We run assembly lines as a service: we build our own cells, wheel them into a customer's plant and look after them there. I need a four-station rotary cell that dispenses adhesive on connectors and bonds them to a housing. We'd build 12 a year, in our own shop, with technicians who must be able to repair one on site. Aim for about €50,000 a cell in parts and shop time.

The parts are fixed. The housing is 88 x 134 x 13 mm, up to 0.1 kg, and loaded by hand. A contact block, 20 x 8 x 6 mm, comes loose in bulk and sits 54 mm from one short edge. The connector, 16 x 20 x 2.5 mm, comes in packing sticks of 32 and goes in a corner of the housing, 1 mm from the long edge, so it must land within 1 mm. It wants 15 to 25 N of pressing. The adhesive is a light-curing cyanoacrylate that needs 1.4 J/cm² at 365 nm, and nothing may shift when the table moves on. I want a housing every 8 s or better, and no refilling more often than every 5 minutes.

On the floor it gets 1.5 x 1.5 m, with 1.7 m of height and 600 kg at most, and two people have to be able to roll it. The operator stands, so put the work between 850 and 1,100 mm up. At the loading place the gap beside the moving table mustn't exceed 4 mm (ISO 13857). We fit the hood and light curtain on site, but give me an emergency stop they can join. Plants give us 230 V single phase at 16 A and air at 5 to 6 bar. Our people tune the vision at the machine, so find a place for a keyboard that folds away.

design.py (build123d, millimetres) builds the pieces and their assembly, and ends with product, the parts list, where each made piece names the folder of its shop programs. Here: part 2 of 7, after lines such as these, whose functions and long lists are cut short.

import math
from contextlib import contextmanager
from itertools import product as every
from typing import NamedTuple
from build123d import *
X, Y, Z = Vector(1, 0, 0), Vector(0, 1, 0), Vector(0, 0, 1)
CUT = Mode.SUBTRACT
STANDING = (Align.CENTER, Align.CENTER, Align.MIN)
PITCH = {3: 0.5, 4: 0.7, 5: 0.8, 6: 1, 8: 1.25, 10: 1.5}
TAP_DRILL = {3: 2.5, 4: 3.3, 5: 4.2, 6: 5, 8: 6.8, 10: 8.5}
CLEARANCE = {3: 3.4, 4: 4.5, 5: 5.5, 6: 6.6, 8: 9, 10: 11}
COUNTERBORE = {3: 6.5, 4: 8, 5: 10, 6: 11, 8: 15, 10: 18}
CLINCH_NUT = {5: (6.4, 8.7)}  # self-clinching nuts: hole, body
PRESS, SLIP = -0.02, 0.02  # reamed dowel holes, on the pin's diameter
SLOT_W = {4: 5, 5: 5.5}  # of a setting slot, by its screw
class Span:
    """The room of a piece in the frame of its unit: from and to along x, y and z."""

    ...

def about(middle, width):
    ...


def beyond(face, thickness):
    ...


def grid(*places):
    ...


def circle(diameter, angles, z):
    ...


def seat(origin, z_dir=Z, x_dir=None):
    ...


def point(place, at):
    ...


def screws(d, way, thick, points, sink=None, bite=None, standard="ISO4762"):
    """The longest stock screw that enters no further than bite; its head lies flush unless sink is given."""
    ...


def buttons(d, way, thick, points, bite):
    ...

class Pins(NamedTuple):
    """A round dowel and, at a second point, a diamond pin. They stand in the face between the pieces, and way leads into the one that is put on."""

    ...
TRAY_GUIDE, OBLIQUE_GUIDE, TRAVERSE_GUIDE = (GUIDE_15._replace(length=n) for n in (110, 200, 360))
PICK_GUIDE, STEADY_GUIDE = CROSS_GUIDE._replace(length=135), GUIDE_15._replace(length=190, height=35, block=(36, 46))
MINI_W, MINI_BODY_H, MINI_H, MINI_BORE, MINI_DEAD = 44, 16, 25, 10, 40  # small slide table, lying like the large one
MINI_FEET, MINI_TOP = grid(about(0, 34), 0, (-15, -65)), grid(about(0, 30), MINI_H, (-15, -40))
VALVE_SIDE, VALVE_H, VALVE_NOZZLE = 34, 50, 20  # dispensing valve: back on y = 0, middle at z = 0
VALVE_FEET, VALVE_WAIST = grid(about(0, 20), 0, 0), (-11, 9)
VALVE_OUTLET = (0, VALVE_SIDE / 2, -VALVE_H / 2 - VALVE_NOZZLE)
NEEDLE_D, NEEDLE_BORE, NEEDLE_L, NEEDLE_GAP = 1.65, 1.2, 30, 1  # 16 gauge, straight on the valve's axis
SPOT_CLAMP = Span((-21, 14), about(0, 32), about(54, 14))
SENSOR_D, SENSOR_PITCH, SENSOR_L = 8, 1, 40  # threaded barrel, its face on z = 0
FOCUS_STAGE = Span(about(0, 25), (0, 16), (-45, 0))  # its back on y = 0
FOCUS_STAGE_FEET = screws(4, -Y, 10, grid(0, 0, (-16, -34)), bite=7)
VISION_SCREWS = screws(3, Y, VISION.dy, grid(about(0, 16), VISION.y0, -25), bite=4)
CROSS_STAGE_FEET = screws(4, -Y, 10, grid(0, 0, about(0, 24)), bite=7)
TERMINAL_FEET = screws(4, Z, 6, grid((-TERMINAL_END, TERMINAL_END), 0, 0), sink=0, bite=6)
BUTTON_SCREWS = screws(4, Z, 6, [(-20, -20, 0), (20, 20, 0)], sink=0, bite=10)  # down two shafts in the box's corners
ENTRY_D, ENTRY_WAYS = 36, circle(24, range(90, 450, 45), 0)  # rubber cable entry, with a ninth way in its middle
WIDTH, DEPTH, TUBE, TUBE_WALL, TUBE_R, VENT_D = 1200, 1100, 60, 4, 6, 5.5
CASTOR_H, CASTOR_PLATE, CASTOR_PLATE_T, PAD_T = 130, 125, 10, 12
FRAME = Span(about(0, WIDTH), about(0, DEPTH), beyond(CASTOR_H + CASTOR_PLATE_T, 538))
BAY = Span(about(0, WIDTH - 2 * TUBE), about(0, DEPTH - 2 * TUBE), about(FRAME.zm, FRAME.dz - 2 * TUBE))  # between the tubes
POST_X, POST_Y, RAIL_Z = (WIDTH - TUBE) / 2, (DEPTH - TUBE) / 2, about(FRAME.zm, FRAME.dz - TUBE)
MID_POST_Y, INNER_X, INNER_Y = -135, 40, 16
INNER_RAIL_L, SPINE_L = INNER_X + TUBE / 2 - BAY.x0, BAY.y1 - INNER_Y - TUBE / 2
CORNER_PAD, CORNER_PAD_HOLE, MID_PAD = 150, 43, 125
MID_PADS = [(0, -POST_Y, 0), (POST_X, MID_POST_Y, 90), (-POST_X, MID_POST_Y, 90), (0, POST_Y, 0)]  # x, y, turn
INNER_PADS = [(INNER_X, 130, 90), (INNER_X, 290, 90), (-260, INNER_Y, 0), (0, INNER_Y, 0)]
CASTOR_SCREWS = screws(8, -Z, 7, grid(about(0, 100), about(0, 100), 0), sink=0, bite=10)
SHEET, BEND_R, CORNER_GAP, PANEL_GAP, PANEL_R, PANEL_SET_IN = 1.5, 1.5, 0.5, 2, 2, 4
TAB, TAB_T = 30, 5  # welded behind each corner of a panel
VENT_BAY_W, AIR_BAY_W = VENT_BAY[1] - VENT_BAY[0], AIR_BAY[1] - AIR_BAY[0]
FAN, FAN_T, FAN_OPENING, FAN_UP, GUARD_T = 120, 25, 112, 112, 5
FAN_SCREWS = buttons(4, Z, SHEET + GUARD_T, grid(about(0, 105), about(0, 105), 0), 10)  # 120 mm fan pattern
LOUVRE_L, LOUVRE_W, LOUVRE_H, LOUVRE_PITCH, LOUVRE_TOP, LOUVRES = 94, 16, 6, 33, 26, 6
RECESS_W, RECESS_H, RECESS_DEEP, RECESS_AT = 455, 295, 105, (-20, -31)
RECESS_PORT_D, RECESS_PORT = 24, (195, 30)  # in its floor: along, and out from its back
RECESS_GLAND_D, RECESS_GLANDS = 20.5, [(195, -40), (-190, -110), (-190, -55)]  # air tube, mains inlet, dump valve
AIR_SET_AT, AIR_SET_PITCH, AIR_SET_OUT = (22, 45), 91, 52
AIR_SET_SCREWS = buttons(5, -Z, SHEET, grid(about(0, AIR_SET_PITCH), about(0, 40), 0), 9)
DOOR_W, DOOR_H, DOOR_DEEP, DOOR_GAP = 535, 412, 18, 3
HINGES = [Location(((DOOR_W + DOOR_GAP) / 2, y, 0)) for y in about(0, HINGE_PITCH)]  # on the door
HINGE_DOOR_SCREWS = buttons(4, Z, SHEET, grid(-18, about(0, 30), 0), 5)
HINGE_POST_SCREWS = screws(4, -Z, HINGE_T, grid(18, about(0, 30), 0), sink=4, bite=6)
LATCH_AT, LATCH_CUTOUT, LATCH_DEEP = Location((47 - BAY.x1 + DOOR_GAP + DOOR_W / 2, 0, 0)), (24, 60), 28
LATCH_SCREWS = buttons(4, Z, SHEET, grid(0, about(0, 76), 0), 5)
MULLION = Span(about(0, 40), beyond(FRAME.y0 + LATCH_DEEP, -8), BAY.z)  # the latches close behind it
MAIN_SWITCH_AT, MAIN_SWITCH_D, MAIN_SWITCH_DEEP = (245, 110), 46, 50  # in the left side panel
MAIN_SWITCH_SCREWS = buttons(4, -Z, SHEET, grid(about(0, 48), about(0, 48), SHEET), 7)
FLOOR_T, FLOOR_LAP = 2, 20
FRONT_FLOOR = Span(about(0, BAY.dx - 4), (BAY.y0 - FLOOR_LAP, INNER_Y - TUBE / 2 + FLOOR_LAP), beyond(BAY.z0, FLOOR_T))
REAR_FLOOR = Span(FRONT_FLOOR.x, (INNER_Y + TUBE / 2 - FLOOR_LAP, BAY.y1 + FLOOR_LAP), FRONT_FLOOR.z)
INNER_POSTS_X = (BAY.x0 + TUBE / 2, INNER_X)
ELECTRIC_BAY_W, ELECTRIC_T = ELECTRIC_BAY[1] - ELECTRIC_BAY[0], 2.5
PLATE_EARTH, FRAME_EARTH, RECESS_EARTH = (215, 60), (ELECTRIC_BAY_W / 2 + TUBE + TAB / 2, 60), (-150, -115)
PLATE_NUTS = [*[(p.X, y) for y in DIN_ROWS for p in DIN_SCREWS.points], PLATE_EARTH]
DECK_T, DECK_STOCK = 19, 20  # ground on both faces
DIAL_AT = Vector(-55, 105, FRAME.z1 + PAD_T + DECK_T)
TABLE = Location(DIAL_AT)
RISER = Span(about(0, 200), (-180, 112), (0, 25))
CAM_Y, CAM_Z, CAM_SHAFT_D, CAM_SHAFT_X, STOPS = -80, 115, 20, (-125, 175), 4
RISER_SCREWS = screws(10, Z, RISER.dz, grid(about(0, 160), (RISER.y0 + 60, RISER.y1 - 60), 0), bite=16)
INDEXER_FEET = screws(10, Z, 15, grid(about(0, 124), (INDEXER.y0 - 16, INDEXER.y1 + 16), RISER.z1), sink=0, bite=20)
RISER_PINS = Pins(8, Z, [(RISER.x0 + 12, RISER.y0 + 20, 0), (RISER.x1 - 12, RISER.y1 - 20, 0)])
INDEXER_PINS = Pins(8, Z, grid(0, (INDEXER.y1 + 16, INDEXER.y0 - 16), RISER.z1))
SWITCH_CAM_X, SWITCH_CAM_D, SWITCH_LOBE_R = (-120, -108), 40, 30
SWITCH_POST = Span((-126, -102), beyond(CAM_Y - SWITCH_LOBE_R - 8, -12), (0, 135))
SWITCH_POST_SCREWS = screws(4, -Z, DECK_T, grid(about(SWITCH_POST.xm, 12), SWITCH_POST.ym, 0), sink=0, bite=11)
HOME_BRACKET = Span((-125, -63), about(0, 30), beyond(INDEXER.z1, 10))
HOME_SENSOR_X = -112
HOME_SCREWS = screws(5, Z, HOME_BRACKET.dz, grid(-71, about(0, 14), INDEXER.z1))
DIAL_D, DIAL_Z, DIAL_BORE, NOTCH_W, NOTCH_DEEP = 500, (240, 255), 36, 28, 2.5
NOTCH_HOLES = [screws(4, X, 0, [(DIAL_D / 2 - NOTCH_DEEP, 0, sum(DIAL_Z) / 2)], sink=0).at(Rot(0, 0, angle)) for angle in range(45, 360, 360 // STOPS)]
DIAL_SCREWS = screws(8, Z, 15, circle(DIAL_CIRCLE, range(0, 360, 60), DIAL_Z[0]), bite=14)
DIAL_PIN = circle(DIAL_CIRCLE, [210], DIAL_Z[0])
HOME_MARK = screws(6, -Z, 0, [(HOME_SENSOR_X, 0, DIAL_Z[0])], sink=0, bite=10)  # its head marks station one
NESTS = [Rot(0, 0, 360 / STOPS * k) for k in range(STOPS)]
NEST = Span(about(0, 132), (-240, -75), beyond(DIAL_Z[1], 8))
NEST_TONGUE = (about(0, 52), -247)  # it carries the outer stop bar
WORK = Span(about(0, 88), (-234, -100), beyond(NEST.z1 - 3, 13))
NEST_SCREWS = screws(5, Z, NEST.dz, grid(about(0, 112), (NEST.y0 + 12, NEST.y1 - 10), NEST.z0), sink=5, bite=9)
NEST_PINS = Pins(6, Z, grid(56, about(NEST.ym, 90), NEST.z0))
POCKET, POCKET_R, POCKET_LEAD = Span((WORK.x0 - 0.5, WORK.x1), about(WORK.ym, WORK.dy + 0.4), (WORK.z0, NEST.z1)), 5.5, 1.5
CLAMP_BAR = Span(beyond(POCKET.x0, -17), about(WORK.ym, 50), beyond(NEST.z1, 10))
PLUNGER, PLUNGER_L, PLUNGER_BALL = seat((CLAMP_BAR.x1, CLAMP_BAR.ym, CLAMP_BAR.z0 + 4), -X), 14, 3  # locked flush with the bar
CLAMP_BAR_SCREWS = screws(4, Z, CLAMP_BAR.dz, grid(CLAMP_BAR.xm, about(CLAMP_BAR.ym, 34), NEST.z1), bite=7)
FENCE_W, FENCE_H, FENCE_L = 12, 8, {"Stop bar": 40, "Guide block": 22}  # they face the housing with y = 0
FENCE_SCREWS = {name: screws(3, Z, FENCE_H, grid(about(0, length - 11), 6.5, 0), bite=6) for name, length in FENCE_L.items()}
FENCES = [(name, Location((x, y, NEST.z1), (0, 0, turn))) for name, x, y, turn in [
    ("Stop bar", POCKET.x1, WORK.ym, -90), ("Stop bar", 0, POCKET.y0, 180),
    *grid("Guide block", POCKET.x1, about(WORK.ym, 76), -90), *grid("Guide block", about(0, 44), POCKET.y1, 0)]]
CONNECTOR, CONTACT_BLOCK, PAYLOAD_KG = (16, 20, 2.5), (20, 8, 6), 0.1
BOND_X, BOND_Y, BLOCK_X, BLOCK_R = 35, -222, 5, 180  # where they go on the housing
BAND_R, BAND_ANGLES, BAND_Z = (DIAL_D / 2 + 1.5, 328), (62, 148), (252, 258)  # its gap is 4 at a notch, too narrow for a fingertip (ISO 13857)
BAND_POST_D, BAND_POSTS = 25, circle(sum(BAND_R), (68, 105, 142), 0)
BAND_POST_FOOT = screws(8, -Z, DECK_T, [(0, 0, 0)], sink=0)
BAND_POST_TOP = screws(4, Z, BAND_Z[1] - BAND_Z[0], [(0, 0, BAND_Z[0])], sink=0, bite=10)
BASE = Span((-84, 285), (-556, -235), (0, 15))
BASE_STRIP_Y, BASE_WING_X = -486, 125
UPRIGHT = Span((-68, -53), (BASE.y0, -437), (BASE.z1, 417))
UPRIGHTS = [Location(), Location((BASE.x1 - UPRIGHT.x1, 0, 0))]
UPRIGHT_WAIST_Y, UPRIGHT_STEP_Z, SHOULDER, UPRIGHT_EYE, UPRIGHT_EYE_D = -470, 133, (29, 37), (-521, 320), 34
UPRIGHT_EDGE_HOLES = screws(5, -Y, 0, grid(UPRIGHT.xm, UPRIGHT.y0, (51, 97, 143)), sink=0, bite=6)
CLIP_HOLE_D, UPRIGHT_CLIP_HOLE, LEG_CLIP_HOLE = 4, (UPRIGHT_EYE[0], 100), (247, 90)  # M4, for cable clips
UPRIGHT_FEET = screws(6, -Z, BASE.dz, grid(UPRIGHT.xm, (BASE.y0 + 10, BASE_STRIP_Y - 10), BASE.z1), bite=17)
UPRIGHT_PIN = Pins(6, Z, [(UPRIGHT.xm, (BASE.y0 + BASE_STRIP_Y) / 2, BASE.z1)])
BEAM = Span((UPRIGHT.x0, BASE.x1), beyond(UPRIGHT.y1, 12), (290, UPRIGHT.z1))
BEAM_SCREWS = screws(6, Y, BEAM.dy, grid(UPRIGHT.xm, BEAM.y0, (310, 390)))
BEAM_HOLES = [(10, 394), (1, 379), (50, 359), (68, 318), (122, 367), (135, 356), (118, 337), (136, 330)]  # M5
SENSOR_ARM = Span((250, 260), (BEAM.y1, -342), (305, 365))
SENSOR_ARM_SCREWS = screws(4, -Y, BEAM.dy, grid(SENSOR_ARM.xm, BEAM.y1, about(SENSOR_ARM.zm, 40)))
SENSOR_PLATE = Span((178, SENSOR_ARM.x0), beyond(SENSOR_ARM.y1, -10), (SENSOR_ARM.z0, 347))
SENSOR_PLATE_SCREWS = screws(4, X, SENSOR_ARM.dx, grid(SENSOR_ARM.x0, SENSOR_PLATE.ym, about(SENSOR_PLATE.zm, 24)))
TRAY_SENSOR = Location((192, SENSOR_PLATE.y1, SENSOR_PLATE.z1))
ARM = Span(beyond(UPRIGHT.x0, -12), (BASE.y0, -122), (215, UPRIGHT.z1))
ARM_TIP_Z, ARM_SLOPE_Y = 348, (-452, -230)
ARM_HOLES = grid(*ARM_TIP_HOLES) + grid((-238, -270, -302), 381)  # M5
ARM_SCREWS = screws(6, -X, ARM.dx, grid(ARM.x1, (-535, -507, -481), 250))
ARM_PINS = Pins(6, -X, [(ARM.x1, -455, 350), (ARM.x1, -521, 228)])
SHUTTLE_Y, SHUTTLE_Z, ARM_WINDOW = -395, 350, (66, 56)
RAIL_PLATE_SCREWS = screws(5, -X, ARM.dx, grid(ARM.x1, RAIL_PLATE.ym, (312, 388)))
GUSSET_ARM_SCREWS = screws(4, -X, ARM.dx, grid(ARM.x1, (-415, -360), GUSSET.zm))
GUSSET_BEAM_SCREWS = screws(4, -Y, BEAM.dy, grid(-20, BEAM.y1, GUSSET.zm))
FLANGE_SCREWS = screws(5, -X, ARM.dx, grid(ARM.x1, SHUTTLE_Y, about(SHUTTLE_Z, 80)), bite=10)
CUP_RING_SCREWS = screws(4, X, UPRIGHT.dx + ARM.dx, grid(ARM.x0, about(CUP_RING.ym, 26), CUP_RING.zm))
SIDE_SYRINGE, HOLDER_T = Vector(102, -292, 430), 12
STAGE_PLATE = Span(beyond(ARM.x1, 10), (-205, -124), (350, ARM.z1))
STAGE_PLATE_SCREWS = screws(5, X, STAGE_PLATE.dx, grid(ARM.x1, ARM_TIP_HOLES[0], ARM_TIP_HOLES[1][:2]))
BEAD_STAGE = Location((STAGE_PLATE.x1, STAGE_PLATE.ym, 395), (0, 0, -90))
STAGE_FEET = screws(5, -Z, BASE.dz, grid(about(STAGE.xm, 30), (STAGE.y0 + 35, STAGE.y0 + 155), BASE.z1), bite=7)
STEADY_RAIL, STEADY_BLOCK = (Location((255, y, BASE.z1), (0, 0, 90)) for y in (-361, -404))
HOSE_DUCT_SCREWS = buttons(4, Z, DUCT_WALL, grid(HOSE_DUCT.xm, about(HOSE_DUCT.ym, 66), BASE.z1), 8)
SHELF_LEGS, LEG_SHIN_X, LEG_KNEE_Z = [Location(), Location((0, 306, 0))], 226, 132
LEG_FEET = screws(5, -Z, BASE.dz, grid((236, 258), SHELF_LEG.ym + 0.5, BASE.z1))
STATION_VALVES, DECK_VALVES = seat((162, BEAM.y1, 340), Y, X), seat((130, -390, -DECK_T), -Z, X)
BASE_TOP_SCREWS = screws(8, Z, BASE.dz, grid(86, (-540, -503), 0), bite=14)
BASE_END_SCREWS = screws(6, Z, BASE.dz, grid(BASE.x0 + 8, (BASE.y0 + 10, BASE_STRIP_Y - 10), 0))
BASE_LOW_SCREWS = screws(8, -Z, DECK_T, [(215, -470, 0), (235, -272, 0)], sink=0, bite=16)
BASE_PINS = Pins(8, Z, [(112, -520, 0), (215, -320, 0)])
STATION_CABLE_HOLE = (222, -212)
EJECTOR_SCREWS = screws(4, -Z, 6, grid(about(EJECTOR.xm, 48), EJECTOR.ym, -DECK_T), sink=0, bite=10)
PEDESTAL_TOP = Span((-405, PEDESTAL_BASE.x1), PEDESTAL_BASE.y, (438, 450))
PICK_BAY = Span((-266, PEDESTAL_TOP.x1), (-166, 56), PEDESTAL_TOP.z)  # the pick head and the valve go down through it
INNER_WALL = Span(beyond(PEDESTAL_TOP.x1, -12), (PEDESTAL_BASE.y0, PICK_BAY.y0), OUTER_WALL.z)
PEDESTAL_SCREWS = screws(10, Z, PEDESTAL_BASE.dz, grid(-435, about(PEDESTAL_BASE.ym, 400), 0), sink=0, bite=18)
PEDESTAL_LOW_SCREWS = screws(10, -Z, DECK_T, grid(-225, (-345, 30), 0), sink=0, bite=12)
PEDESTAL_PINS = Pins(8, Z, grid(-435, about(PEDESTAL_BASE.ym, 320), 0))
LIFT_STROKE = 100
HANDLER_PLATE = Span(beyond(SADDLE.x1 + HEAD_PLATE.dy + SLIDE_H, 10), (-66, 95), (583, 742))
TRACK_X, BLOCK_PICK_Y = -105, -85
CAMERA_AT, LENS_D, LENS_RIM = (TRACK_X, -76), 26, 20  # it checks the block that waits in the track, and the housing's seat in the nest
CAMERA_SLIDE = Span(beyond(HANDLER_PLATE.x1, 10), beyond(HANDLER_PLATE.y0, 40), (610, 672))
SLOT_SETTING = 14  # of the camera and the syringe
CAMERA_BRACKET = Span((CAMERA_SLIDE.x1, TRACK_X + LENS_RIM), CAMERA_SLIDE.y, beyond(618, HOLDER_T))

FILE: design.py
LENS, LENS_L = Pos(*CAMERA_AT, CAMERA_BRACKET.z1), 128
LIGHT_D, LIGHT_BORE, LIGHT_FINS = 62, 30, 18
LIGHT_BRACKET = Span((HANDLER_PLATE.x1, TRACK_X + LIGHT_D / 2 + 8), CAMERA_SLIDE.y, beyond(HANDLER_PLATE.z0, HOLDER_T))
LIGHT_BRACKET_SCREWS = screws(4, -X, HANDLER_PLATE.dx, grid(HANDLER_PLATE.x1, about(CAMERA_SLIDE.ym, 24), LIGHT_BRACKET.zm))
RING_LIGHT = Pos(*CAMERA_AT, LIGHT_BRACKET.z1)
# The valve has a slide of its own on the lift, so that its short needle reaches the housing
VALVE_STROKE, VALVE_Y, BEAD_L = 125, 125, 14
NEEDLE_TIP = Vector(-BLOCK_R, VALVE_Y, WORK.z1 + NEEDLE_GAP + LIFT_STROKE + VALVE_STROKE)
HANDLER_VALVE = Location(NEEDLE_TIP, (0, 0, -90)) * Pos(Z * NEEDLE_L - VALVE_OUTLET)
VALVE_PLATE = Span(beyond(NEEDLE_TIP.X - VALVE_SIDE / 2, -8), about(VALVE_Y, MINI_W), (NEEDLE_TIP.Z + 14, 690))
HANDLER_VALVE_SCREWS = screws(4, -Y, VALVE_PLATE.dx, VALVE_FEET).at(HANDLER_VALVE)
VALVE_SLIDE = Location((VALVE_PLATE.x0 - MINI_H, VALVE_Y, 680), (0, 0, -90))
VALVE_PLATE_SCREWS = screws(4, Y, VALVE_PLATE.dx, MINI_TOP, bite=7).at(VALVE_SLIDE)
VALVE_BACK = Span(beyond(VALVE_SLIDE.position.X, -8), (70, 150), (602, 685))
VALVE_SLIDE_SCREWS = screws(4, -Y, VALVE_BACK.dx, MINI_FEET, bite=7).at(VALVE_SLIDE)
VALVE_SPACER = Span((VALVE_BACK.x1, HANDLER_PLATE.x0), (VALVE_BACK.y0, HANDLER_PLATE.y1), beyond(VALVE_BACK.z1, -45))
VALVE_SPACER_SCREWS, VALVE_BACK_SCREWS = (screws(4, way, plate.dx, grid(x, VALVE_SPACER.ym, about(VALVE_SPACER.zm, 28)))
                                          for x, way, plate in ((VALVE_SPACER.x1, X, HANDLER_PLATE), (VALVE_SPACER.x0, -X, VALVE_BACK)))
NEEDLE_GUIDE = Span((VALVE_PLATE.x0, NEEDLE_TIP.X + 13), about(VALVE_Y, 28), beyond(VALVE_PLATE.z0, -6))
NEEDLE_GUIDE_SCREWS = screws(3, -Z, NEEDLE_GUIDE.dz, grid(VALVE_PLATE.xm, about(VALVE_Y, 16), VALVE_PLATE.z0), sink=0)
HANDLER_SYRINGE = (-161, 162)
SYRINGE_HANGER = Span((-195, -185), about(HANDLER_SYRINGE[1], 28), (636, VALVE_PLATE.z1))
SYRINGE_ARM = Span((VALVE_PLATE.x0 - 4, SYRINGE_HANGER.x1 + 2), (VALVE_PLATE.y0 - 3, SYRINGE_HANGER.y1), beyond(VALVE_PLATE.z1, 8))
SYRINGE_ARM_SCREWS = screws(4, Z, SYRINGE_ARM.dz, grid(VALVE_PLATE.xm, about(VALVE_Y, 24), SYRINGE_ARM.z0), sink=0)
SYRINGE_HANGER_SCREWS = screws(4, Z, SYRINGE_ARM.dz, grid(SYRINGE_HANGER.xm, about(SYRINGE_HANGER.ym, 14), SYRINGE_ARM.z0))
SYRINGE_CLAMP = Span((SYRINGE_HANGER.x1, HANDLER_SYRINGE[0] + 21), about(SYRINGE_HANGER.ym, 40), beyond(650, HOLDER_T))
SYRINGE_CLAMP_SCREWS = screws(4, -X, SYRINGE_HANGER.dx, grid(SYRINGE_HANGER.x1, about(SYRINGE_HANGER.ym, 14), SYRINGE_CLAMP.zm), sink=0, bite=6)
SIDE_CLAMP = Location(SIDE_SYRINGE, (0, 0, 90)) * Pos(*HANDLER_SYRINGE, SYRINGE_CLAMP.z1).inverse()  # the side heads have the same clamp
HANDLER_VALVES = Location((-364, -110, PEDESTAL_TOP.z1), (0, 0, 90))
SENSOR_BOX = Span((-392, -202), (-324, -302), beyond(PEDESTAL_TOP.z1, 20))
SENSOR_SOCKETS = grid(range(-367, -220, 20), SENSOR_BOX.ym, SENSOR_BOX.z1 + 6)
SENSOR_BOX_SCREWS = screws(4, Z, SENSOR_BOX.dz, grid(about(SENSOR_BOX.xm, 174), SENSOR_BOX.ym, SENSOR_BOX.z0), sink=8)
PEDESTAL_CABLE_HOLE = (-370, -270)

# ---- Pick unit on the pedestal's inner edge: shuttle along y, lift, reach along x, gripper
PICK_Y, PICK_RAIL_X = -BLOCK_X, -278
PICK_SHUTTLE_STROKE, REACH_STROKE, GRIP_STROKE = PICK_Y - BLOCK_PICK_Y, BLOCK_R + TRACK_X, 4
PICK_RAIL = Location((PICK_RAIL_X, 0, PEDESTAL_TOP.z1), (0, 0, 90))
PICK_BLOCK = PICK_RAIL * Pos(PICK_SHUTTLE_STROKE / 2, 0, 0)
TWIN_ROD = Span(about(PICK_RAIL_X, 42), (-290, -174), beyond(PEDESTAL_TOP.z1, 17))
TWIN_ROD_AXES, TWIN_ROD_BORE, TWIN_ROD_RUN = grid(about(PICK_RAIL_X, 22), TWIN_ROD.zm), 10, about(TWIN_ROD.ym, PICK_SHUTTLE_STROKE + 10)
TWIN_ROD_FEET = screws(4, Z, TWIN_ROD.dz, grid(PICK_RAIL_X, (-275, -232, -189), TWIN_ROD.z0))
TWIN_ROD_YOKE = Span(about(PICK_RAIL_X, 40), beyond(TWIN_ROD.y1 + 1 + PICK_SHUTTLE_STROKE, 12), (TWIN_ROD.z0 + 1, TWIN_ROD.z0 + PICK_GUIDE.height))
PICK_CARRIER = Span((TWIN_ROD_YOKE.x0, -208), (TWIN_ROD_YOKE.y0, 58), beyond(TWIN_ROD_YOKE.z1, 10))
CARRIER_WINDOW = Span((-262, -218), (-83, -45), PICK_CARRIER.z)
YOKE_SCREWS = screws(4, Z, PICK_CARRIER.dz, grid(about(PICK_RAIL_X, 10), TWIN_ROD_YOKE.ym, PICK_CARRIER.z0), bite=7)
PICK_BLOCK_SCREWS = PICK_GUIDE.block_screws(PICK_CARRIER.dz, 5).at(PICK_BLOCK)
PICK_HANGER = Span(beyond(PICK_BAY.x0 + 3, 10), about(PICK_Y, 48), (385, PICK_CARRIER.z0))
PICK_HANGER_SCREWS = screws(4, Z, PICK_CARRIER.dz, grid(PICK_HANGER.xm, about(PICK_Y, 18), PICK_CARRIER.z0), bite=11)
GRIPPER_SLIDE = Location((PICK_HANGER.x1, PICK_Y, PICK_HANGER.z1 - 1), (0, 0, -90))
GRIPPER_SLIDE_SCREWS = screws(4, -Y, PICK_HANGER.dx, MINI_FEET, bite=7).at(GRIPPER_SLIDE)
LIFT_PLATE = Span(beyond(PICK_HANGER.x1 + MINI_H, 10), (-78, PICK_Y + 25), (335, 455))
LIFT_PLATE_SCREWS = screws(4, Y, LIFT_PLATE.dx, MINI_TOP, bite=7).at(GRIPPER_SLIDE)
PICK_HEAD = Span((LIFT_PLATE.x1, -96), about(PICK_Y, 50), (405, 415))
PICK_HEAD_SCREWS = screws(5, -X, LIFT_PLATE.dx, grid(PICK_HEAD.x0, about(PICK_Y, 32), PICK_HEAD.zm))
PICK_HEAD_RECESSES, RECESS_FLOOR_Z = {-183: 22, -118: 26}, 412  # x and diameter
REACH = Span(beyond(PICK_HEAD.x0 + 1, 130), (-58, -8), beyond(PICK_HEAD.z0, -24))
REACH_BORE, REACH_SLIDER = 12, Span(beyond(REACH.x1 - 5, -45), about(REACH.ym, 46), beyond(REACH.z0, -6))
REACH_SCREWS = screws(4, Z, PICK_HEAD.dz, grid((-165, -138), PICK_HEAD.y0 + 8, REACH.z1), bite=7)
PICK_RIB, PICK_RIB_TOE = Span((PICK_HEAD.x0, -164), beyond(REACH.y0, 10), (REACH.z1, 438)), (14, 6)
PICK_RIB_BACK_SCREW = screws(4, -X, LIFT_PLATE.dx, grid(PICK_RIB.x0, PICK_RIB.ym, 424))
PICK_RIB_TOE_SCREW = screws(4, Z, PICK_RIB_TOE[1], grid(PICK_RIB.x1 - 5, PICK_RIB.ym, REACH.z1), sink=0, bite=7)
GRIPPER_PLATE = Span(REACH_SLIDER.x, (REACH.y0 + 3, PICK_Y + 13), beyond(REACH_SLIDER.z0, -8))
GRIPPER_PLATE_SCREWS = screws(4, -Z, GRIPPER_PLATE.dz, grid(about(GRIPPER_PLATE.xm, 30), about(REACH.ym, 20), GRIPPER_PLATE.z1), bite=5)
GRIPPER, GRIPPER_AT = Span(about(0, 40), about(0, 22), (-22, 0)), Pos(TRACK_X, PICK_Y, GRIPPER_PLATE.z0)
GRIPPER_SCREWS = screws(3, Z, GRIPPER_PLATE.dz, grid(about(0, 14), 0, 0), bite=6)
GRIP_TRAVEL = 3  # of each jaw, until the fingers meet the block
FINGER = Span(beyond(CONTACT_BLOCK[1] / 2 + GRIP_TRAVEL, 6), about(0, 16), (-43, GRIPPER.z0 - 1))
JAW = Span(beyond(FINGER.x1, 5), FINGER.y, (-35, -12))
FINGER_SCREWS = screws(3, X, JAW.dx, grid(FINGER.x1, about(0, 8), -29), sink=0, bite=5)
JAWS = {"grip": Location(), "second jaw": Rot(0, 0, 180)}
PINION_D, PINION_Z = 6, beyond(JAW.z1, -6)  # between the jaws' racks
BLOCK_HELD_Z = GRIPPER_AT.position.Z + FINGER.z0 - CONTACT_BLOCK[2] / 2  # its underside: the fingers take its upper half
HANDLER_SPOT = Location((-BLOCK_R, PICK_Y - CONTACT_BLOCK[0] / 2, BLOCK_HELD_Z), (60, 0, 0))
SPOT_SPACER = Span((LIFT_PLATE.x1 + BLOCK_R, SPOT_CLAMP.x0), SPOT_CLAMP.y, about(SPOT_CLAMP.zm, 28))
SPOT_SPACER_SCREWS = screws(4, X, SPOT_SPACER.dx, grid(SPOT_SPACER.x0, 0, about(SPOT_SPACER.zm, 15)))
# A dovetail stage sets the bumper, and so the gripper over the track's end
STOP_BRACKET = Span((-254, -244), (-233, -185), beyond(PEDESTAL_TOP.z1, 31))
STOP_BRACKET_FEET = screws(4, -Z, PEDESTAL_TOP.dz, grid(STOP_BRACKET.xm, (-226, -206), STOP_BRACKET.z0))
STOP_STAGE = seat((STOP_BRACKET.x1, STOP_BRACKET.y0 + 2, PICK_CARRIER.zm), -Y, -Z)
STOP_BLOCK = Span(about(0, 27), beyond(FOCUS_STAGE.y1, 20), about(VISION_SCREWS.points[0].Z, 14))
STOP_BLOCK_SCREWS = screws(3, Y, STOP_BLOCK.dy, VISION_SCREWS.points, bite=4)
PICK_BUMPER = seat((STOP_BRACKET.x1 + STOP_BLOCK.ym, PICK_CARRIER.y0 - PICK_SHUTTLE_STROKE, PICK_CARRIER.zm), Y, X)
SOLENOID_BRACKET = Span(beyond(INNER_WALL.x1, 6), (-232, INNER_WALL.y1), (405, 480))
SOLENOID_BRACKET_SCREWS = screws(4, X, SOLENOID_BRACKET.dx, grid(INNER_WALL.x1, about(SOLENOID_BRACKET.ym, 46), 414), sink=0, bite=10)
GRIPPER_VALVE = seat((SOLENOID_BRACKET.x1, -184, 447), X, Y)
# The hopper shakes some 220 blocks up its ramp and across into the track, which takes them to the gripper
FEED_TRACK, TRACK_FLOOR_Z = Span(about(TRACK_X, 32), (-464, BLOCK_PICK_Y + 14), (284, 298)), 295.5
FEEDER_STAND = Span(about(-121, 40), about(-385, 100), (0, 190))
FEEDER = Span(about(FEEDER_STAND.xm, 60), about(FEEDER_STAND.ym, 110), (FEEDER_STAND.z1, 250))
FEEDER_HEAD = Span((-160, FEED_TRACK.x1), (-455, -275), (FEEDER.z1, FEED_TRACK.z0))
HOPPER, HOPPER_WALL, HOPPER_CHUTE = Span((-186, FEED_TRACK.x0 - 2), (-500, -290), (FEEDER.z1 + 12, 308)), 3, (-440, 328)
FEEDER_STAND_PINS = Pins(8, Z, grid(FEEDER_STAND.xm, about(FEEDER_STAND.ym, 40), 0))
FEEDER_STAND_SCREWS = screws(8, -Z, DECK_T, grid(FEEDER_STAND.xm, about(FEEDER_STAND.ym, 70), 0), sink=0)
FEEDER_FEET = screws(5, Z, 8, grid(FEEDER.xm, about(FEEDER.ym, 88), FEEDER.z0), sink=0, bite=8)
FEEDER_HEAD_SCREWS = screws(5, Z, HOPPER.z0 - FEEDER.z1, grid(-139, about(FEEDER.ym, 40), FEEDER.z1), bite=8.5)
HOPPER_SCREWS = screws(4, X, FEEDER_HEAD.x1 - HOPPER.x1, grid(HOPPER.x1, (-430, -400), HOPPER.z0 + 8), bite=11)
FEED_TRACK_SCREWS = screws(3, Z, FEED_TRACK.dz, grid(about(TRACK_X, 20), about(FEEDER_HEAD.ym, 150), FEED_TRACK.z0))

# ---- Oblique curing unit: from the middle of its outer edge, y toward the dial
OBLIQUE = Location((459, -368, 0), (0, 0, 30))
OBLIQUE_BASE = Span(about(0, 146), (0, 215), (0, 12))
OBLIQUE_SCREWS = screws(6, Z, OBLIQUE_BASE.dz, grid(about(0, 116), (16, 128), 0), bite=11)
OBLIQUE_HOLES = grid(about(0, 84), (55, 95), 0)  # M5
OBLIQUE_SWITCH_HOLES = grid(-25, range(25, 86, 15), 0)  # M3
OBLIQUE_STROKE, OBLIQUE_Z = 150, 68
OBLIQUE_RAIL = Location((0, 110, OBLIQUE_BASE.z1), (0, 0, 90))
OBLIQUE_BLOCK = OBLIQUE_RAIL * Pos(OBLIQUE_STROKE / 2, 0, 0)
OBLIQUE_SLIDE = Span(about(0, 62), (125, 378), beyond(OBLIQUE_BASE.z1 + OBLIQUE_GUIDE.height, 12))
OBLIQUE_BLOCK_SCREWS = OBLIQUE_GUIDE.block_screws(OBLIQUE_SLIDE.dz, 7).at(OBLIQUE_BLOCK)
BRIDGE = Span(about(0, 128), (158, 178), (OBLIQUE_BASE.z1, OBLIQUE_Z + 22))
BRIDGE_GAP_W, BRIDGE_GAP_Z, BRIDGE_SHOULDER_Z, BRIDGE_HEAD_W = 72, 45, 56, 48
BRIDGE_SCREWS = screws(6, -Z, OBLIQUE_BASE.dz, grid(about(0, 100), BRIDGE.ym, BRIDGE.z0))
ROUND_CYLINDER = seat((0, BRIDGE.y0, OBLIQUE_Z), Y, -X)
ROUND_BORE, ROUND_CAP, ROUND_L, ROUND_NOSE_D, ROUND_NOSE_PITCH, ROUND_ROD_D, ROUND_ROD_PITCH, ROUND_ROD_OUT = 25, 17, 226, 22, 1.5, 10, 1.25, 50  # ISO 6432
LAMP_UPRIGHT = Span(about(0, 96), beyond(OBLIQUE_SLIDE.y1, 12), (-85, 212))
LAMP_UPRIGHT_SCREWS = screws(5, Y, LAMP_UPRIGHT.dy, grid(about(0, 40), OBLIQUE_SLIDE.y1, OBLIQUE_SLIDE.zm))
LAMP_UPRIGHT_HOLES = grid(about(0, 76), range(-70, 11, 20)) + grid(about(0, 76), (140, 165)) + grid(about(0, 30), (125, 180))  # M5
LAMP_UPRIGHT_SLOTS, LAMP_SLOT = grid(about(0, 62), 85), (50, 9)
FLOATING_JOINT, FLOATING_L = seat((0, LAMP_UPRIGHT.y0, OBLIQUE_Z), -Y, X), 34
ROD_NUT = FLOATING_JOINT * Pos(0, 0, FLOATING_L)  # it locks the rod in the floating joint
LAMP_BRACKET = Span(about(0, 56), (LAMP_UPRIGHT.y0 - 4, 426), beyond(LAMP_UPRIGHT.z1, 8))
LAMP_BRACKET_SCREWS = screws(4, Z, LAMP_BRACKET.dz, grid(about(0, 40), LAMP_UPRIGHT.ym, LAMP_UPRIGHT.z1))
LAMP, GROMMET = Location((0, 398, LAMP_BRACKET.z1)), (4, 9, LAMP_BRACKET.dz)
LAMP_SCREWS = screws(3, Z, 8, grid(about(0, 40), 0, 0), bite=6)
LAMP_H, GUIDE_D, GUIDE_RISE, GUIDE_REACH, GUIDE_BEND_R = 62, 6, 14, 35, 10  # its light guide looks down at the fillet, at 45 degrees
CABLE_POST, CABLE_POST_HEAD = Span(about(452, 26), about(-122, 25), (0, 205)), (50, 22)
CABLE_POST_SCREWS = screws(5, -Z, DECK_T, grid(about(CABLE_POST.xm, 14), CABLE_POST.ym, 0), sink=0, bite=11)
CABLE_POST_EYE_D, CABLE_POST_EYE_Z, CABLE_POST_HOLE, POST_AIR_HOLE = 9, 190, (CABLE_POST.xm, -86), (504, -162)
POST_BRACKET = Span((CABLE_POST.x0, 514), beyond(CABLE_POST.y1, 6), (60, 178))
POST_BRACKET_SCREWS = screws(4, Y, POST_BRACKET.dy, grid(CABLE_POST.xm, CABLE_POST.y1, about(POST_BRACKET.zm, 90)), sink=0, bite=10)
OBLIQUE_VALVE, VALVE_LEAD_HOLE = seat((496, POST_BRACKET.y0, 147), -Y, -X), (528, -122)

# ---- Deck: one plate, screwed to all twelve pads
DECK = Span(about(-DIAL_AT.X, WIDTH - 28), about(-DIAL_AT.Y, DEPTH - 28), (-DECK_T, 0))
CORNER_PADS = grid(about(0, WIDTH - 2 * CORNER_PAD_HOLE), about(0, DEPTH - 2 * CORNER_PAD_HOLE), 0)
DECK_SCREWS = screws(10, Z, DECK_T, [(x - DIAL_AT.X, y - DIAL_AT.Y, -DECK_T) for x, y, _ in MID_PADS + INNER_PADS + CORNER_PADS], sink=0, bite=11, standard="ISO10642")
# Two openings under clear covers give a way to the ejector, the valves and the wiring; the left is the right turned over
OPENING, OPENING_STEP = Span((205, 565), (-612, -440), DECK.z), (315, BASE.y0 - 6)
COVER_LAP = 16
COVER = Span(about(OPENING.xm, OPENING.dx + 2 * COVER_LAP), about(OPENING.ym, OPENING.dy + 2 * COVER_LAP), (0, 5))
COVER_STEP = (OPENING_STEP[0] - COVER_LAP, BASE.y0 - 1)
COVERS = [Location(), Location((2 * DECK.xm, 0, COVER.z1), (0, 180, 0))]
COVER_HOLES = [*grid((COVER.x0 + 9, COVER.xm, COVER.x1 - 9), COVER.y0 + 9), *grid((COVER_STEP[0] + 9, COVER.x1 - 9), COVER.y1 - 9)]
COVER_HOLE_D = 6.5  # lets the cover grow
COVER_SCREWS = buttons(5, Z, COVER.dz, [(side, y, 0) for x, y in COVER_HOLES for side in (x, 2 * DECK.xm - x)], 7)
# The lamp's upright hangs through a slot, into a closed well; about the oblique unit's origin
WELL, WELL_WALL, WELL_EAR = Span(about(0, 106), (LAMP_UPRIGHT.y0 - OBLIQUE_STROKE - 6, LAMP_UPRIGHT.y1 + 6), (LAMP_UPRIGHT.z0 - 5, -DECK_T)), 2.5, 16
WELL_SCREWS = buttons(5, -Z, 5, grid(about(0, WELL.dx + 20), about(WELL.ym, 120), WELL.z1), 7)
STOP_BUTTON, START_BUTTON = Location((-318, 401, 0)), Location((334, 401, 0))
LEAD_HOLE_D, STOP_HOLE, START_HOLE, KEYBOARD_HOLE = 20, (-339, 350), (324, 350), (-225, 350)
LEAD_HOLES = [STOP_HOLE, START_HOLE, KEYBOARD_HOLE, CABLE_POST_HOLE, POST_AIR_HOLE, VALVE_LEAD_HOLE]
SWITCH_ENTRY, MOTOR_ENTRY = (-40, -266), (225, 75)
ENTRIES = [*[turn * Pos(*STATION_CABLE_HOLE) for turn in NESTS[:2]], *[Pos(*at) for at in (PEDESTAL_CABLE_HOLE, SWITCH_ENTRY, MOTOR_ENTRY)]]

# ---- Keyboard tray, in the product's frame
KEY_TRAY = Span(about(-83, 504), (538, 713), (1158, 1183))
KEY_TRAY_T, TRAY_EARS, TRAY_EAR_Z = 2, about(0, 145), 16  # a side's two pivots: the hinge, then the stay
TRAY_LEAD_HOLE, TRAY_DRAINS = (45, -58), grid(about(0, 240), 0)
TRAY_HINGE, STAY_LOW = (Vector(0, KEY_TRAY.ym + y, KEY_TRAY.z0 + TRAY_EAR_Z) for y in TRAY_EARS)
FOLD, POST_LEAN, STAY_UP = 60, 23, 288
POST_WAY = Z.rotate(Axis.X, -POST_LEAN)
STAY_TOP = TRAY_HINGE + POST_WAY * STAY_UP
STAY_OPEN, STAY_FOLDED = ((STAY_TOP - TRAY_HINGE - (STAY_LOW - TRAY_HINGE).rotate(Axis.X, angle)).length for angle in (0, FOLD))
STAY_W, STAY_T, STAY_LINK_L, STAY_RIVET_D = 12, 3, 133, 5
HINGE_PIN, STAY_LOW_PIN, STAY_TOP_PIN = (6, 30), (5, 6), (6, 16)  # shoulder screws
TRAY_SPACER = (6.2, 12, HINGE_PIN[1] - STAY_TOP_PIN[1])
KEYBOARD, KEY_PITCH, MOUSE = (376, 150, 16), 19, (66, 116, 36)
POST_FOOT, POST_BAR, POST_BEND_R = Span(about(0, 50), about(440, 60), beyond(DIAL_AT.Z, 10)), 15, 60
POST_FOOT_SCREWS = screws(6, Z, POST_FOOT.dz, grid(about(0, 32), about(POST_FOOT.ym, 42), POST_FOOT.z0), sink=0)
POST_ROOT, POST_END = Vector(0, POST_FOOT.ym, POST_FOOT.z1), STAY_TOP + POST_WAY * 10
POST_KNEE = TRAY_HINGE - POST_WAY * ((TRAY_HINGE.Y - POST_ROOT.Y) / POST_WAY.Y)
TRAY_POSTS = [Location((x, 0, 0)) for x in about(KEY_TRAY.xm, KEY_TRAY.dx + 2 * HINGE_PIN[1] - STAY_TOP_PIN[1])]


# ---- Features. Each adds to, or cuts from, the part that is being built
def plane(axis, level):
    """Its coordinates are the other two of x, y, z, in that order."""
    return Plane.YZ.offset(level) if axis == X else Plane.XZ.offset(-level) if axis == Y else Plane.XY.offset(level)


def block(x, y, z, mode=Mode.ADD):
    room = Span(*(sorted(ends) for ends in (x, y, z)))
    with Locations((room.xm, room.ym, room.zm)):
        Box(room.dx, room.dy, room.dz, mode=mode)


def blank(room):
    block(room.x, room.y, room.z)


def rectangle(u, v, radius=0):
    return [(u[0], v[0], radius), (u[1], v[0], radius), (u[1], v[1], radius), (u[0], v[1], radius)]


def octagon(side, corner):
    far, near = side / 2, side / 2 - corner
    return [(far, near), (near, far), (-near, far), (-far, near), (-far, -near), (-near, -far), (near, -far), (far, -near)]


def profile(axis, span, corners, mode=Mode.ADD):
    """An outline drawn along the axis; a third number at a corner is its radius."""
    with BuildSketch(plane(axis, span[0])) as outline:
        Polygon(*[c[:2] for c in corners], align=None)
        for u, v, radius in (c for c in corners if len(c) == 3 and c[2]):
            fillet(outline.vertices().sort_by_distance((u, v, 0))[0], radius)
    extrude(outline.sketch, span[1] - span[0], dir=axis, mode=mode)


def rounds(axis, span, d, centres=((0, 0),), mode=Mode.ADD):
    with Locations(*[seat(plane(axis, min(span)).from_local_coords(tuple(c)[:2]), axis) for c in centres]):
        Cylinder(d / 2, abs(span[1] - span[0]), align=STANDING, mode=mode)


def bores(axis, span, d, centres=((0, 0),)):
    rounds(axis, span, d, centres, CUT)


def slots(axis, span, joint):
    """Setting slots in the place of the joint's holes."""
    with BuildSketch(plane(axis, span[0])) as outline:
        with Locations(*[tuple(plane(axis, span[0]).to_local_coords(p))[:2] for p in joint.points]):
            SlotCenterToCenter(SLOT_SETTING, SLOT_W[joint.d], rotation=90)
    extrude(outline.sketch, span[1] - span[0], dir=axis, mode=CUT)


def stepped(room, step, radius):
    """A rectangle without its corner toward -x and +y."""
    corners = [(room.x0, room.y0), (room.x1, room.y0), (room.x1, room.y1), (step[0], room.y1), step, (room.x0, step[1])]
    return [(x, y, radius) for x, y in corners]


def turned(outline, mode=Mode.ADD):
    """An outline of (radius, z), revolved about z."""
    with BuildSketch(Plane.XZ) as section:
        Polygon(*outline, align=None)
    revolve(section.sketch, Axis.Z, mode=mode)


def drilled(points, way, d, depth):
    with Locations(*[seat(p, way) for p in points]):
        Cylinder(d / 2, depth, align=STANDING, mode=CUT)


def lead_in(points, way, d, size=0.5):
    with Locations(*[seat(p, way) for p in points]):
        Cone(d / 2 + size, d / 2, size, align=STANDING, mode=CUT)


def clearance(*joints):
    """The holes of these joints in the piece that is clamped."""
    for j in joints:
        tops = [p + j.way * j.thick for p in j.points]
        drilled(j.points, j.way, CLEARANCE[j.d], j.thick)
        if j.sink:
            drilled(tops, -j.way, COUNTERBORE[j.d], j.sink)
        if j.standard == "ISO10642":
            lead_in(tops, -j.way, CLEARANCE[j.d], (2.24 * j.d - CLEARANCE[j.d]) / 2)


def thread_depth(joint):
    return math.ceil(joint.bite + 1.5 * PITCH[joint.d])


def drill_depth(joint):
    return thread_depth(joint) + math.ceil(2 * PITCH[joint.d])


def tapped(*joints, through=None):
    """The threads of these joints: through a wall of that thickness, or blind with the drill's run-out."""
    for j in joints:
        drilled(j.points, -j.way, j.d, through or thread_depth(j))
        if not through:
            drilled(j.points, -j.way, TAP_DRILL[j.d], drill_depth(j))


def pinned(*sets, through):
    """The reamed holes of these pins in the piece that they are pressed into."""
    for pins in sets:
        drilled(pins.points, -pins.way, pins.d + PRESS, through)


def located(*sets, depth, blind=False):
    """Their reamed holes in the piece that is put on; a blind one ends in the drill's point."""
    for pins in sets:
        drilled(pins.points, pins.way, pins.d + SLIP, depth)
        if blind:
            with Locations(*[seat(Vector(p) + pins.way * depth, pins.way) for p in pins.points]):
                Cone(pins.d / 2 - 0.1, 0, 0.3 * (pins.d - 0.2), align=STANDING, mode=CUT)


def pan(width, height, deep, t=SHEET):
    """A sheet on z = 0 with its four edges folded up."""
    notch = 2 * (BEND_R + t + CORNER_GAP)
    for axis, across, along in ((Y, width, height), (X, height, width)):
        a, b = across / 2, across / 2 - t
        profile(axis, about(0, along - notch), [(-a, deep), (-a, 0, BEND_R + t), (a, 0, BEND_R + t), (a, deep), (b, deep), (b, t, BEND_R), (-b, t, BEND_R), (-b, deep)])


def frame_tube(length):
    """Along z about its middle, with a vent hole toward +y."""
    profile(Z, about(0, length), rectangle(about(0, TUBE), about(0, TUBE), TUBE_R))
    inside = about(0, TUBE - 2 * TUBE_WALL)
    profile(Z, about(0, length), rectangle(inside, inside, TUBE_R - TUBE_WALL), CUT)
    drilled([(0, TUBE / 2, 0)], -Y, VENT_D, TUBE_WALL)


def panel_screws(bay_width, t=SHEET):
    return buttons(5, Z, t, grid(about(0, bay_width - TAB), about(0, BAY.dz - TAB - 2 * FLOOR_T), 0), 7)


def panel(bay_width, t=SHEET):
    """It fills a bay of the frame: its back on z = 0, y upward."""
    profile(Z, (0, t), rectangle(about(0, bay_width - 2 * PANEL_GAP), about(0, BAY.dz - 3 * PANEL_GAP), PANEL_R))
    clearance(panel_screws(bay_width, t))


# ---- Made pieces: cabinet
def make_front_post():
    with BuildPart() as post:
        frame_tube(FRAME.dz)
        door = seat((BAY.x1 - DOOR_GAP - DOOR_W / 2 - POST_X, -TUBE / 2, 0), Y, X)
        tapped(HINGE_POST_SCREWS.at(*HINGES).at(door), through=TUBE_WALL)
    return post.part


def plain_tube(length):
    with BuildPart() as tube:
        frame_tube(length)
    return tube.part


def make_rear_post():
    return plain_tube(FRAME.dz)


def make_mid_post():
    return plain_tube(BAY.dz)


def make_long_member():
    return plain_tube(BAY.dx)


def make_side_member():
    return plain_tube(BAY.dy)


def make_inner_member():
    return plain_tube(INNER_RAIL_L)


def make_spine_member():
    return plain_tube(SPINE_L)


def make_corner_pad():
    with BuildPart() as pad:
        profile(Z, (0, PAD_T), [(0, 0, TUBE_R), (CORNER_PAD, 0, 5), (CORNER_PAD, TUBE, 5), (TUBE, TUBE, 8), (TUBE, CORNER_PAD, 5), (0, CORNER_PAD, 5)])
        bores(Z, (0, PAD_T), DECK_SCREWS.d, [(CORNER_PAD_HOLE, CORNER_PAD_HOLE)])
    return pad.part


def make_mid_pad():
    with BuildPart() as pad:
        profile(Z, (0, PAD_T), rectangle(about(0, MID_PAD), about(0, TUBE), 5))
        bores(Z, (0, PAD_T), DECK_SCREWS.d)
    return pad.part


def make_castor_plate():
    with BuildPart() as plate:
        profile(Z, (0, CASTOR_PLATE_T), rectangle(about(0, CASTOR_PLATE), about(0, CASTOR_PLATE), TUBE_R))
        tapped(CASTOR_SCREWS, through=CASTOR_PLATE_T)
    return plate.part


def make_panel_tab():
    with BuildPart() as tab:
        block(about(0, TAB), about(0, TAB), (-TAB_T, 0))
        bores(Z, (-TAB_T, 0), 5)
    return tab.part


def make_mullion():
    with BuildPart() as bar:
        blank(MULLION)
    return bar.part


def floor_sheet(room):
    with BuildPart() as sheet:
        blank(room)
        for x in INNER_POSTS_X:
            block(about(x, TUBE + 8), about(INNER_Y, TUBE + 8), room.z, CUT)
    return sheet.part

def make_front_floor():
    return floor_sheet(FRONT_FLOOR)


def make_rear_floor():
    return floor_sheet(REAR_FLOOR)


def louvre_hood(y, z):
    with BuildPart() as hood:
        (lip, root), end, top = about(y, LOUVRE_W), LOUVRE_L / 2, z + LOUVRE_H
        profile(X, (-end, end), [(lip, z), (root, z), (lip, top)])
        profile(Y, (lip, root), [(-end, z), (end, z), (end - LOUVRE_H, top), (LOUVRE_H - end, top)], Mode.INTERSECT)
    return hood.part


def make_vent_panel():
    with BuildPart() as sheet:
        panel(VENT_BAY_W)
        bores(Z, (0, SHEET), FAN_OPENING, [(0, FAN_UP)])
        clearance(FAN_SCREWS.at(Pos(0, FAN_UP)))
        for k in range(LOUVRES):
            add(louvre_hood(LOUVRE_TOP - k * LOUVRE_PITCH, SHEET))
            add(louvre_hood(LOUVRE_TOP - k * LOUVRE_PITCH, 0), mode=CUT)
    return sheet.part


def make_air_panel():
    with BuildPart() as sheet:
        panel(AIR_BAY_W)
        profile(Z, (0, SHEET), rectangle(about(RECESS_AT[0], RECESS_W - 2 * SHEET), about(RECESS_AT[1], RECESS_H - 2 * SHEET), 2), CUT)
    return sheet.part


def make_air_recess():
    with BuildPart() as box:
        pan(RECESS_W, RECESS_H, RECESS_DEEP)
        clearance(AIR_SET_SCREWS.at(Pos(*AIR_SET_AT, SHEET)))
        bores(Y, beyond(-RECESS_H / 2, SHEET), RECESS_PORT_D, [RECESS_PORT])
        bores(Z, (0, SHEET), RECESS_GLAND_D, RECESS_GLANDS)
        bores(Z, (0, SHEET), CLINCH_NUT[5][0], [RECESS_EARTH])
    return box.part


def make_side_panel():
    with BuildPart() as sheet:
        panel(AIR_BAY_W)
        bores(Z, (0, SHEET), MAIN_SWITCH_D + 1, [MAIN_SWITCH_AT])
        clearance(MAIN_SWITCH_SCREWS.at(Pos(*MAIN_SWITCH_AT)))
    return sheet.part


def make_rear_panel():
    with BuildPart() as sheet:
        panel(BAY.dx)
    return sheet.part


def make_electrical_plate():
    with BuildPart() as sheet:
        panel(ELECTRIC_BAY_W, ELECTRIC_T)
        bores(Z, (0, ELECTRIC_T), CLINCH_NUT[5][0], PLATE_NUTS)
    return sheet.part


def make_door():
    with BuildPart() as door:
        pan(DOOR_W, DOOR_H, DOOR_DEEP)
        profile(Z, (0, SHEET), rectangle(about(LATCH_AT.position.X, LATCH_CUTOUT[0]), about(0, LATCH_CUTOUT[1]), 1), CUT)
        clearance(HINGE_DOOR_SCREWS.at(*HINGES), LATCH_SCREWS.at(LATCH_AT))
    return door.part


def make_deck():
    both, below, posts = NESTS[:2], DECK.z, [TABLE.inverse() * post for post in TRAY_POSTS]
    opening = stepped(OPENING, OPENING_STEP, 15)
    with BuildPart() as deck:
        profile(Z, below, rectangle(DECK.x, DECK.y, 25))
        profile(Z, below, opening, CUT)
        profile(Z, below, [(2 * DECK.xm - x, y, radius) for x, y, radius in opening], CUT)
        profile(Z, below, [(*tuple(point(OBLIQUE, corner))[:2], 5) for corner in rectangle(WELL.x, WELL.y)], CUT)
        bores(Z, below, ENTRY_D, [entry.position for entry in ENTRIES])
        bores(Z, below, LEAD_HOLE_D, LEAD_HOLES)
        pinned(BASE_PINS.at(*both), RISER_PINS, PEDESTAL_PINS, FEEDER_STAND_PINS, through=DECK_T)
        clearance(DECK_SCREWS, BASE_LOW_SCREWS.at(*both), PEDESTAL_LOW_SCREWS, FEEDER_STAND_SCREWS, SWITCH_POST_SCREWS, CABLE_POST_SCREWS)
        clearance(BAND_POST_FOOT.at(*map(Location, BAND_POSTS)))
        tapped(RISER_SCREWS, BASE_TOP_SCREWS.at(*both), BASE_END_SCREWS.at(*both), EJECTOR_SCREWS.at(*both), PEDESTAL_SCREWS, TERMINAL_FEET.at(DECK_VALVES), through=DECK_T)
        tapped(OBLIQUE_SCREWS.at(OBLIQUE), WELL_SCREWS.at(OBLIQUE), COVER_SCREWS, BUTTON_SCREWS.at(STOP_BUTTON, START_BUTTON), POST_FOOT_SCREWS.at(*posts), through=DECK_T)
    return deck.part


def make_service_cover():
    with BuildPart() as cover:
        profile(Z, COVER.z, stepped(COVER, COVER_STEP, 10))
        bores(Z, COVER.z, COVER_HOLE_D, COVER_HOLES)
    return cover.part


def make_lamp_well():
    w, outside = WELL, 2 * WELL_WALL
    with BuildPart() as well:
        profile(Z, (w.z0 - WELL_WALL, w.z1), rectangle(about(0, w.dx + outside), about(w.ym, w.dy + outside), 5 + WELL_WALL))
        profile(Z, beyond(w.z1, -WELL_SCREWS.thick), rectangle(about(0, w.dx + 2 * WELL_EAR), about(w.ym, w.dy - 36), 5))
        profile(Z, w.z, rectangle(w.x, w.y, 5), CUT)
        clearance(WELL_SCREWS)
    return well.part


# ---- Made pieces: dial
def make_riser():
    with BuildPart() as riser:
        blank(RISER)
        clearance(RISER_SCREWS)
        located(RISER_PINS, depth=RISER.dz)
        pinned(INDEXER_PINS, through=RISER.dz)
        tapped(INDEXER_FEET, through=RISER.dz)
    return riser.part


def make_switch_cam():  # its lobe spans the 90 degree dwell
    with BuildPart() as cam:
        with BuildSketch(plane(X, SWITCH_CAM_X[0])) as outline:
            Circle(SWITCH_LOBE_R)
            Polygon((0, 0), (-2 * SWITCH_LOBE_R, 2 * SWITCH_LOBE_R), (-2 * SWITCH_LOBE_R, -2 * SWITCH_LOBE_R), align=None, mode=Mode.INTERSECT)
            Circle(SWITCH_CAM_D / 2)
            fillet([v for v in outline.vertices() if v.X < 0 and math.hypot(v.X, v.Y) < SWITCH_CAM_D / 2 + 1], 4.5)
        extrude(amount=SWITCH_CAM_X[1] - SWITCH_CAM_X[0])
        bores(X, SWITCH_CAM_X, CAM_SHAFT_D + SLIP)
        drilled([(sum(SWITCH_CAM_X) / 2, 0, SWITCH_CAM_D / 2)], -Z, 5, SWITCH_CAM_D / 2)
    return cam.part


def make_switch_post():
    with BuildPart() as post:
        blank(SWITCH_POST)
        bores(Y, SWITCH_POST.y, SENSOR_D, [(SWITCH_POST.xm, CAM_Z)])
        tapped(SWITCH_POST_SCREWS)
    return post.part


def make_home_bracket():
    with BuildPart() as bracket:
        blank(HOME_BRACKET)
        bores(Z, HOME_BRACKET.z, SENSOR_D, [(HOME_SENSOR_X, 0)])
        clearance(HOME_SCREWS)
    return bracket.part


def make_dial():
    thick = DIAL_Z[1] - DIAL_Z[0]
    with BuildPart() as dial:
        with BuildSketch(plane(Z, DIAL_Z[0])):
            Circle(DIAL_D / 2)
            with PolarLocations((DIAL_D + NOTCH_W) / 2 - NOTCH_DEEP, STOPS, 45):
                RectangleRounded(NOTCH_W, NOTCH_W, 4.5, mode=CUT)
        extrude(amount=thick)
        bores(Z, DIAL_Z, DIAL_BORE)  # H7 pilot, on the indexer's spigot
        bores(Z, DIAL_Z, 8 + SLIP, DIAL_PIN)
        pinned(NEST_PINS.at(*NESTS), through=thick)
        clearance(DIAL_SCREWS)
        tapped(NEST_SCREWS.at(*NESTS), HOME_MARK, through=thick)
        tapped(*NOTCH_HOLES)
    return dial.part


def make_nest(lead=POCKET_LEAD):
    (left, right), tip = NEST_TONGUE
    first, *others = rectangle(NEST.x, NEST.y, 3)
    with BuildPart() as nest:
        profile(Z, NEST.z, [first, (left - 10, NEST.y0, 8), (left, tip), (right, tip), (right + 10, NEST.y0, 8), *others])
        profile(Z, POCKET.z, rectangle(POCKET.x, POCKET.y, POCKET_R), CUT)
        if lead:
            chamfer(nest.faces().sort_by(Axis.Z)[-1].inner_wires()[0].edges(), lead)
        located(NEST_PINS, depth=NEST.dz)
        clearance(NEST_SCREWS)
        tapped(CLAMP_BAR_SCREWS, *[FENCE_SCREWS[name].at(place) for name, place in FENCES], through=NEST.dz)
    return nest.part


def make_clamp_bar(lead=POCKET_LEAD):
    with BuildPart() as bar:
        blank(CLAMP_BAR)
        if lead:
            chamfer(bar.edges().group_by(Axis.Z)[-1].sort_by(Axis.X)[-1], lead)
        drilled([PLUNGER.position], -X, 5, CLAMP_BAR.dx)
        clearance(CLAMP_BAR_SCREWS)
    return bar.part


def fence(name, lead):
    with BuildPart() as bar:
        block(about(0, FENCE_L[name]), (0, FENCE_W), (0, FENCE_H))
        if lead:
            chamfer(bar.edges().group_by(Axis.Z)[-1].sort_by(Axis.Y)[0], lead)
        clearance(FENCE_SCREWS[name])
    return bar.part


def make_stop_bar(lead=POCKET_LEAD):
    return fence("Stop bar", lead)


def make_guide_block(lead=POCKET_LEAD):
    return fence("Guide block", lead)


def make_rim_band():
    with BuildPart() as band:
        with BuildSketch(plane(Z, BAND_Z[0])):
            Circle(BAND_R[1])
            Circle(BAND_R[0], mode=CUT)
            Polygon((0, 0), *[p[:2] for p in circle(4 * BAND_R[1], BAND_ANGLES, 0)], align=None, mode=Mode.INTERSECT)
        extrude(amount=BAND_Z[1] - BAND_Z[0])
        clearance(BAND_POST_TOP.at(*map(Location, BAND_POSTS)))
    return band.part


def make_band_post():
    with BuildPart() as post:
        rounds(Z, (0, BAND_Z[0]), BAND_POST_D)
        tapped(BAND_POST_FOOT, BAND_POST_TOP)
    return post.part


# ---- Made pieces: side station
def make_station_base():
    b = BASE
    with BuildPart() as base:
        profile(Z, b.z, [(b.x0, b.y0), (b.x1, b.y0), (b.x1, b.y1), (BASE_WING_X, b.y1), (BASE_WING_X, BASE_STRIP_Y, 10), (b.x0, BASE_STRIP_Y)])
        located(BASE_PINS, depth=b.dz)
        pinned(UPRIGHT_PIN.at(*UPRIGHTS), through=b.dz)
        clearance(BASE_TOP_SCREWS, BASE_END_SCREWS, UPRIGHT_FEET.at(*UPRIGHTS), LEG_FEET.at(*SHELF_LEGS), STAGE_FEET)
        tapped(BASE_LOW_SCREWS, STEADY_GUIDE.rail_screws().at(STEADY_RAIL), HOSE_DUCT_SCREWS, through=b.dz)
    return base.part


def shoulder(room):
    return [(room.y0 + SHOULDER[0], room.z1), (room.y0, room.z1 - SHOULDER[1])]


def make_upright():
    u, step = UPRIGHT, UPRIGHT_WAIST_Y - BASE_STRIP_Y
    with BuildPart() as upright:
        profile(X, u.x, [(u.y0, u.z0), (BASE_STRIP_Y, u.z0), (BASE_STRIP_Y, UPRIGHT_STEP_Z, 10), (UPRIGHT_WAIST_Y, UPRIGHT_STEP_Z + step),
                         (UPRIGHT_WAIST_Y, BEAM.z0, 12), (u.y1, BEAM.z0), (u.y1, u.z1), *shoulder(u)])
        bores(X, u.x, UPRIGHT_EYE_D, [UPRIGHT_EYE])
        bores(X, u.x, CLIP_HOLE_D, [UPRIGHT_CLIP_HOLE])
        clearance(CUP_RING_SCREWS)
        located(UPRIGHT_PIN, depth=10, blind=True)
        pinned(ARM_PINS, through=u.dx)
        tapped(ARM_SCREWS, through=u.dx)
        tapped(UPRIGHT_FEET, BEAM_SCREWS, UPRIGHT_EDGE_HOLES)
    return upright.part


def make_beam():
    with BuildPart() as beam:
        blank(BEAM)
        bores(Y, BEAM.y, 5, BEAM_HOLES)
        clearance(BEAM_SCREWS.at(*UPRIGHTS), GUSSET_BEAM_SCREWS, SENSOR_ARM_SCREWS)
        tapped(TERMINAL_FEET.at(STATION_VALVES), through=BEAM.dy)
    return beam.part


def make_sensor_arm():
    with BuildPart() as arm:
        blank(SENSOR_ARM)
        clearance(SENSOR_PLATE_SCREWS)
        tapped(SENSOR_ARM_SCREWS)
    return arm.part


def make_sensor_plate():
    with BuildPart() as plate:
        blank(SENSOR_PLATE)
        clearance(FOCUS_STAGE_FEET.at(TRAY_SENSOR))
        tapped(SENSOR_PLATE_SCREWS)
    return plate.part


def make_overhang_arm():
    a = ARM
    with BuildPart() as arm:
        profile(X, a.x, [(a.y0, a.z0), (ARM_SLOPE_Y[0], a.z0), (ARM_SLOPE_Y[1], ARM_TIP_Z, 20), (a.y1, ARM_TIP_Z), (a.y1, a.z1), *shoulder(a)])
        profile(X, a.x, rectangle(about(SHUTTLE_Y, ARM_WINDOW[0]), about(SHUTTLE_Z, ARM_WINDOW[1]), 6), CUT)
        bores(X, a.x, 5, ARM_HOLES)
        located(ARM_PINS, depth=a.dx)
        clearance(ARM_SCREWS, RAIL_PLATE_SCREWS, GUSSET_ARM_SCREWS, FLANGE_SCREWS, CUP_RING_SCREWS)
    return arm.part


def make_stage_plate():
    with BuildPart() as plate:
        blank(STAGE_PLATE)
        clearance(STAGE_PLATE_SCREWS, CROSS_STAGE_FEET.at(BEAD_STAGE))
    return plate.part
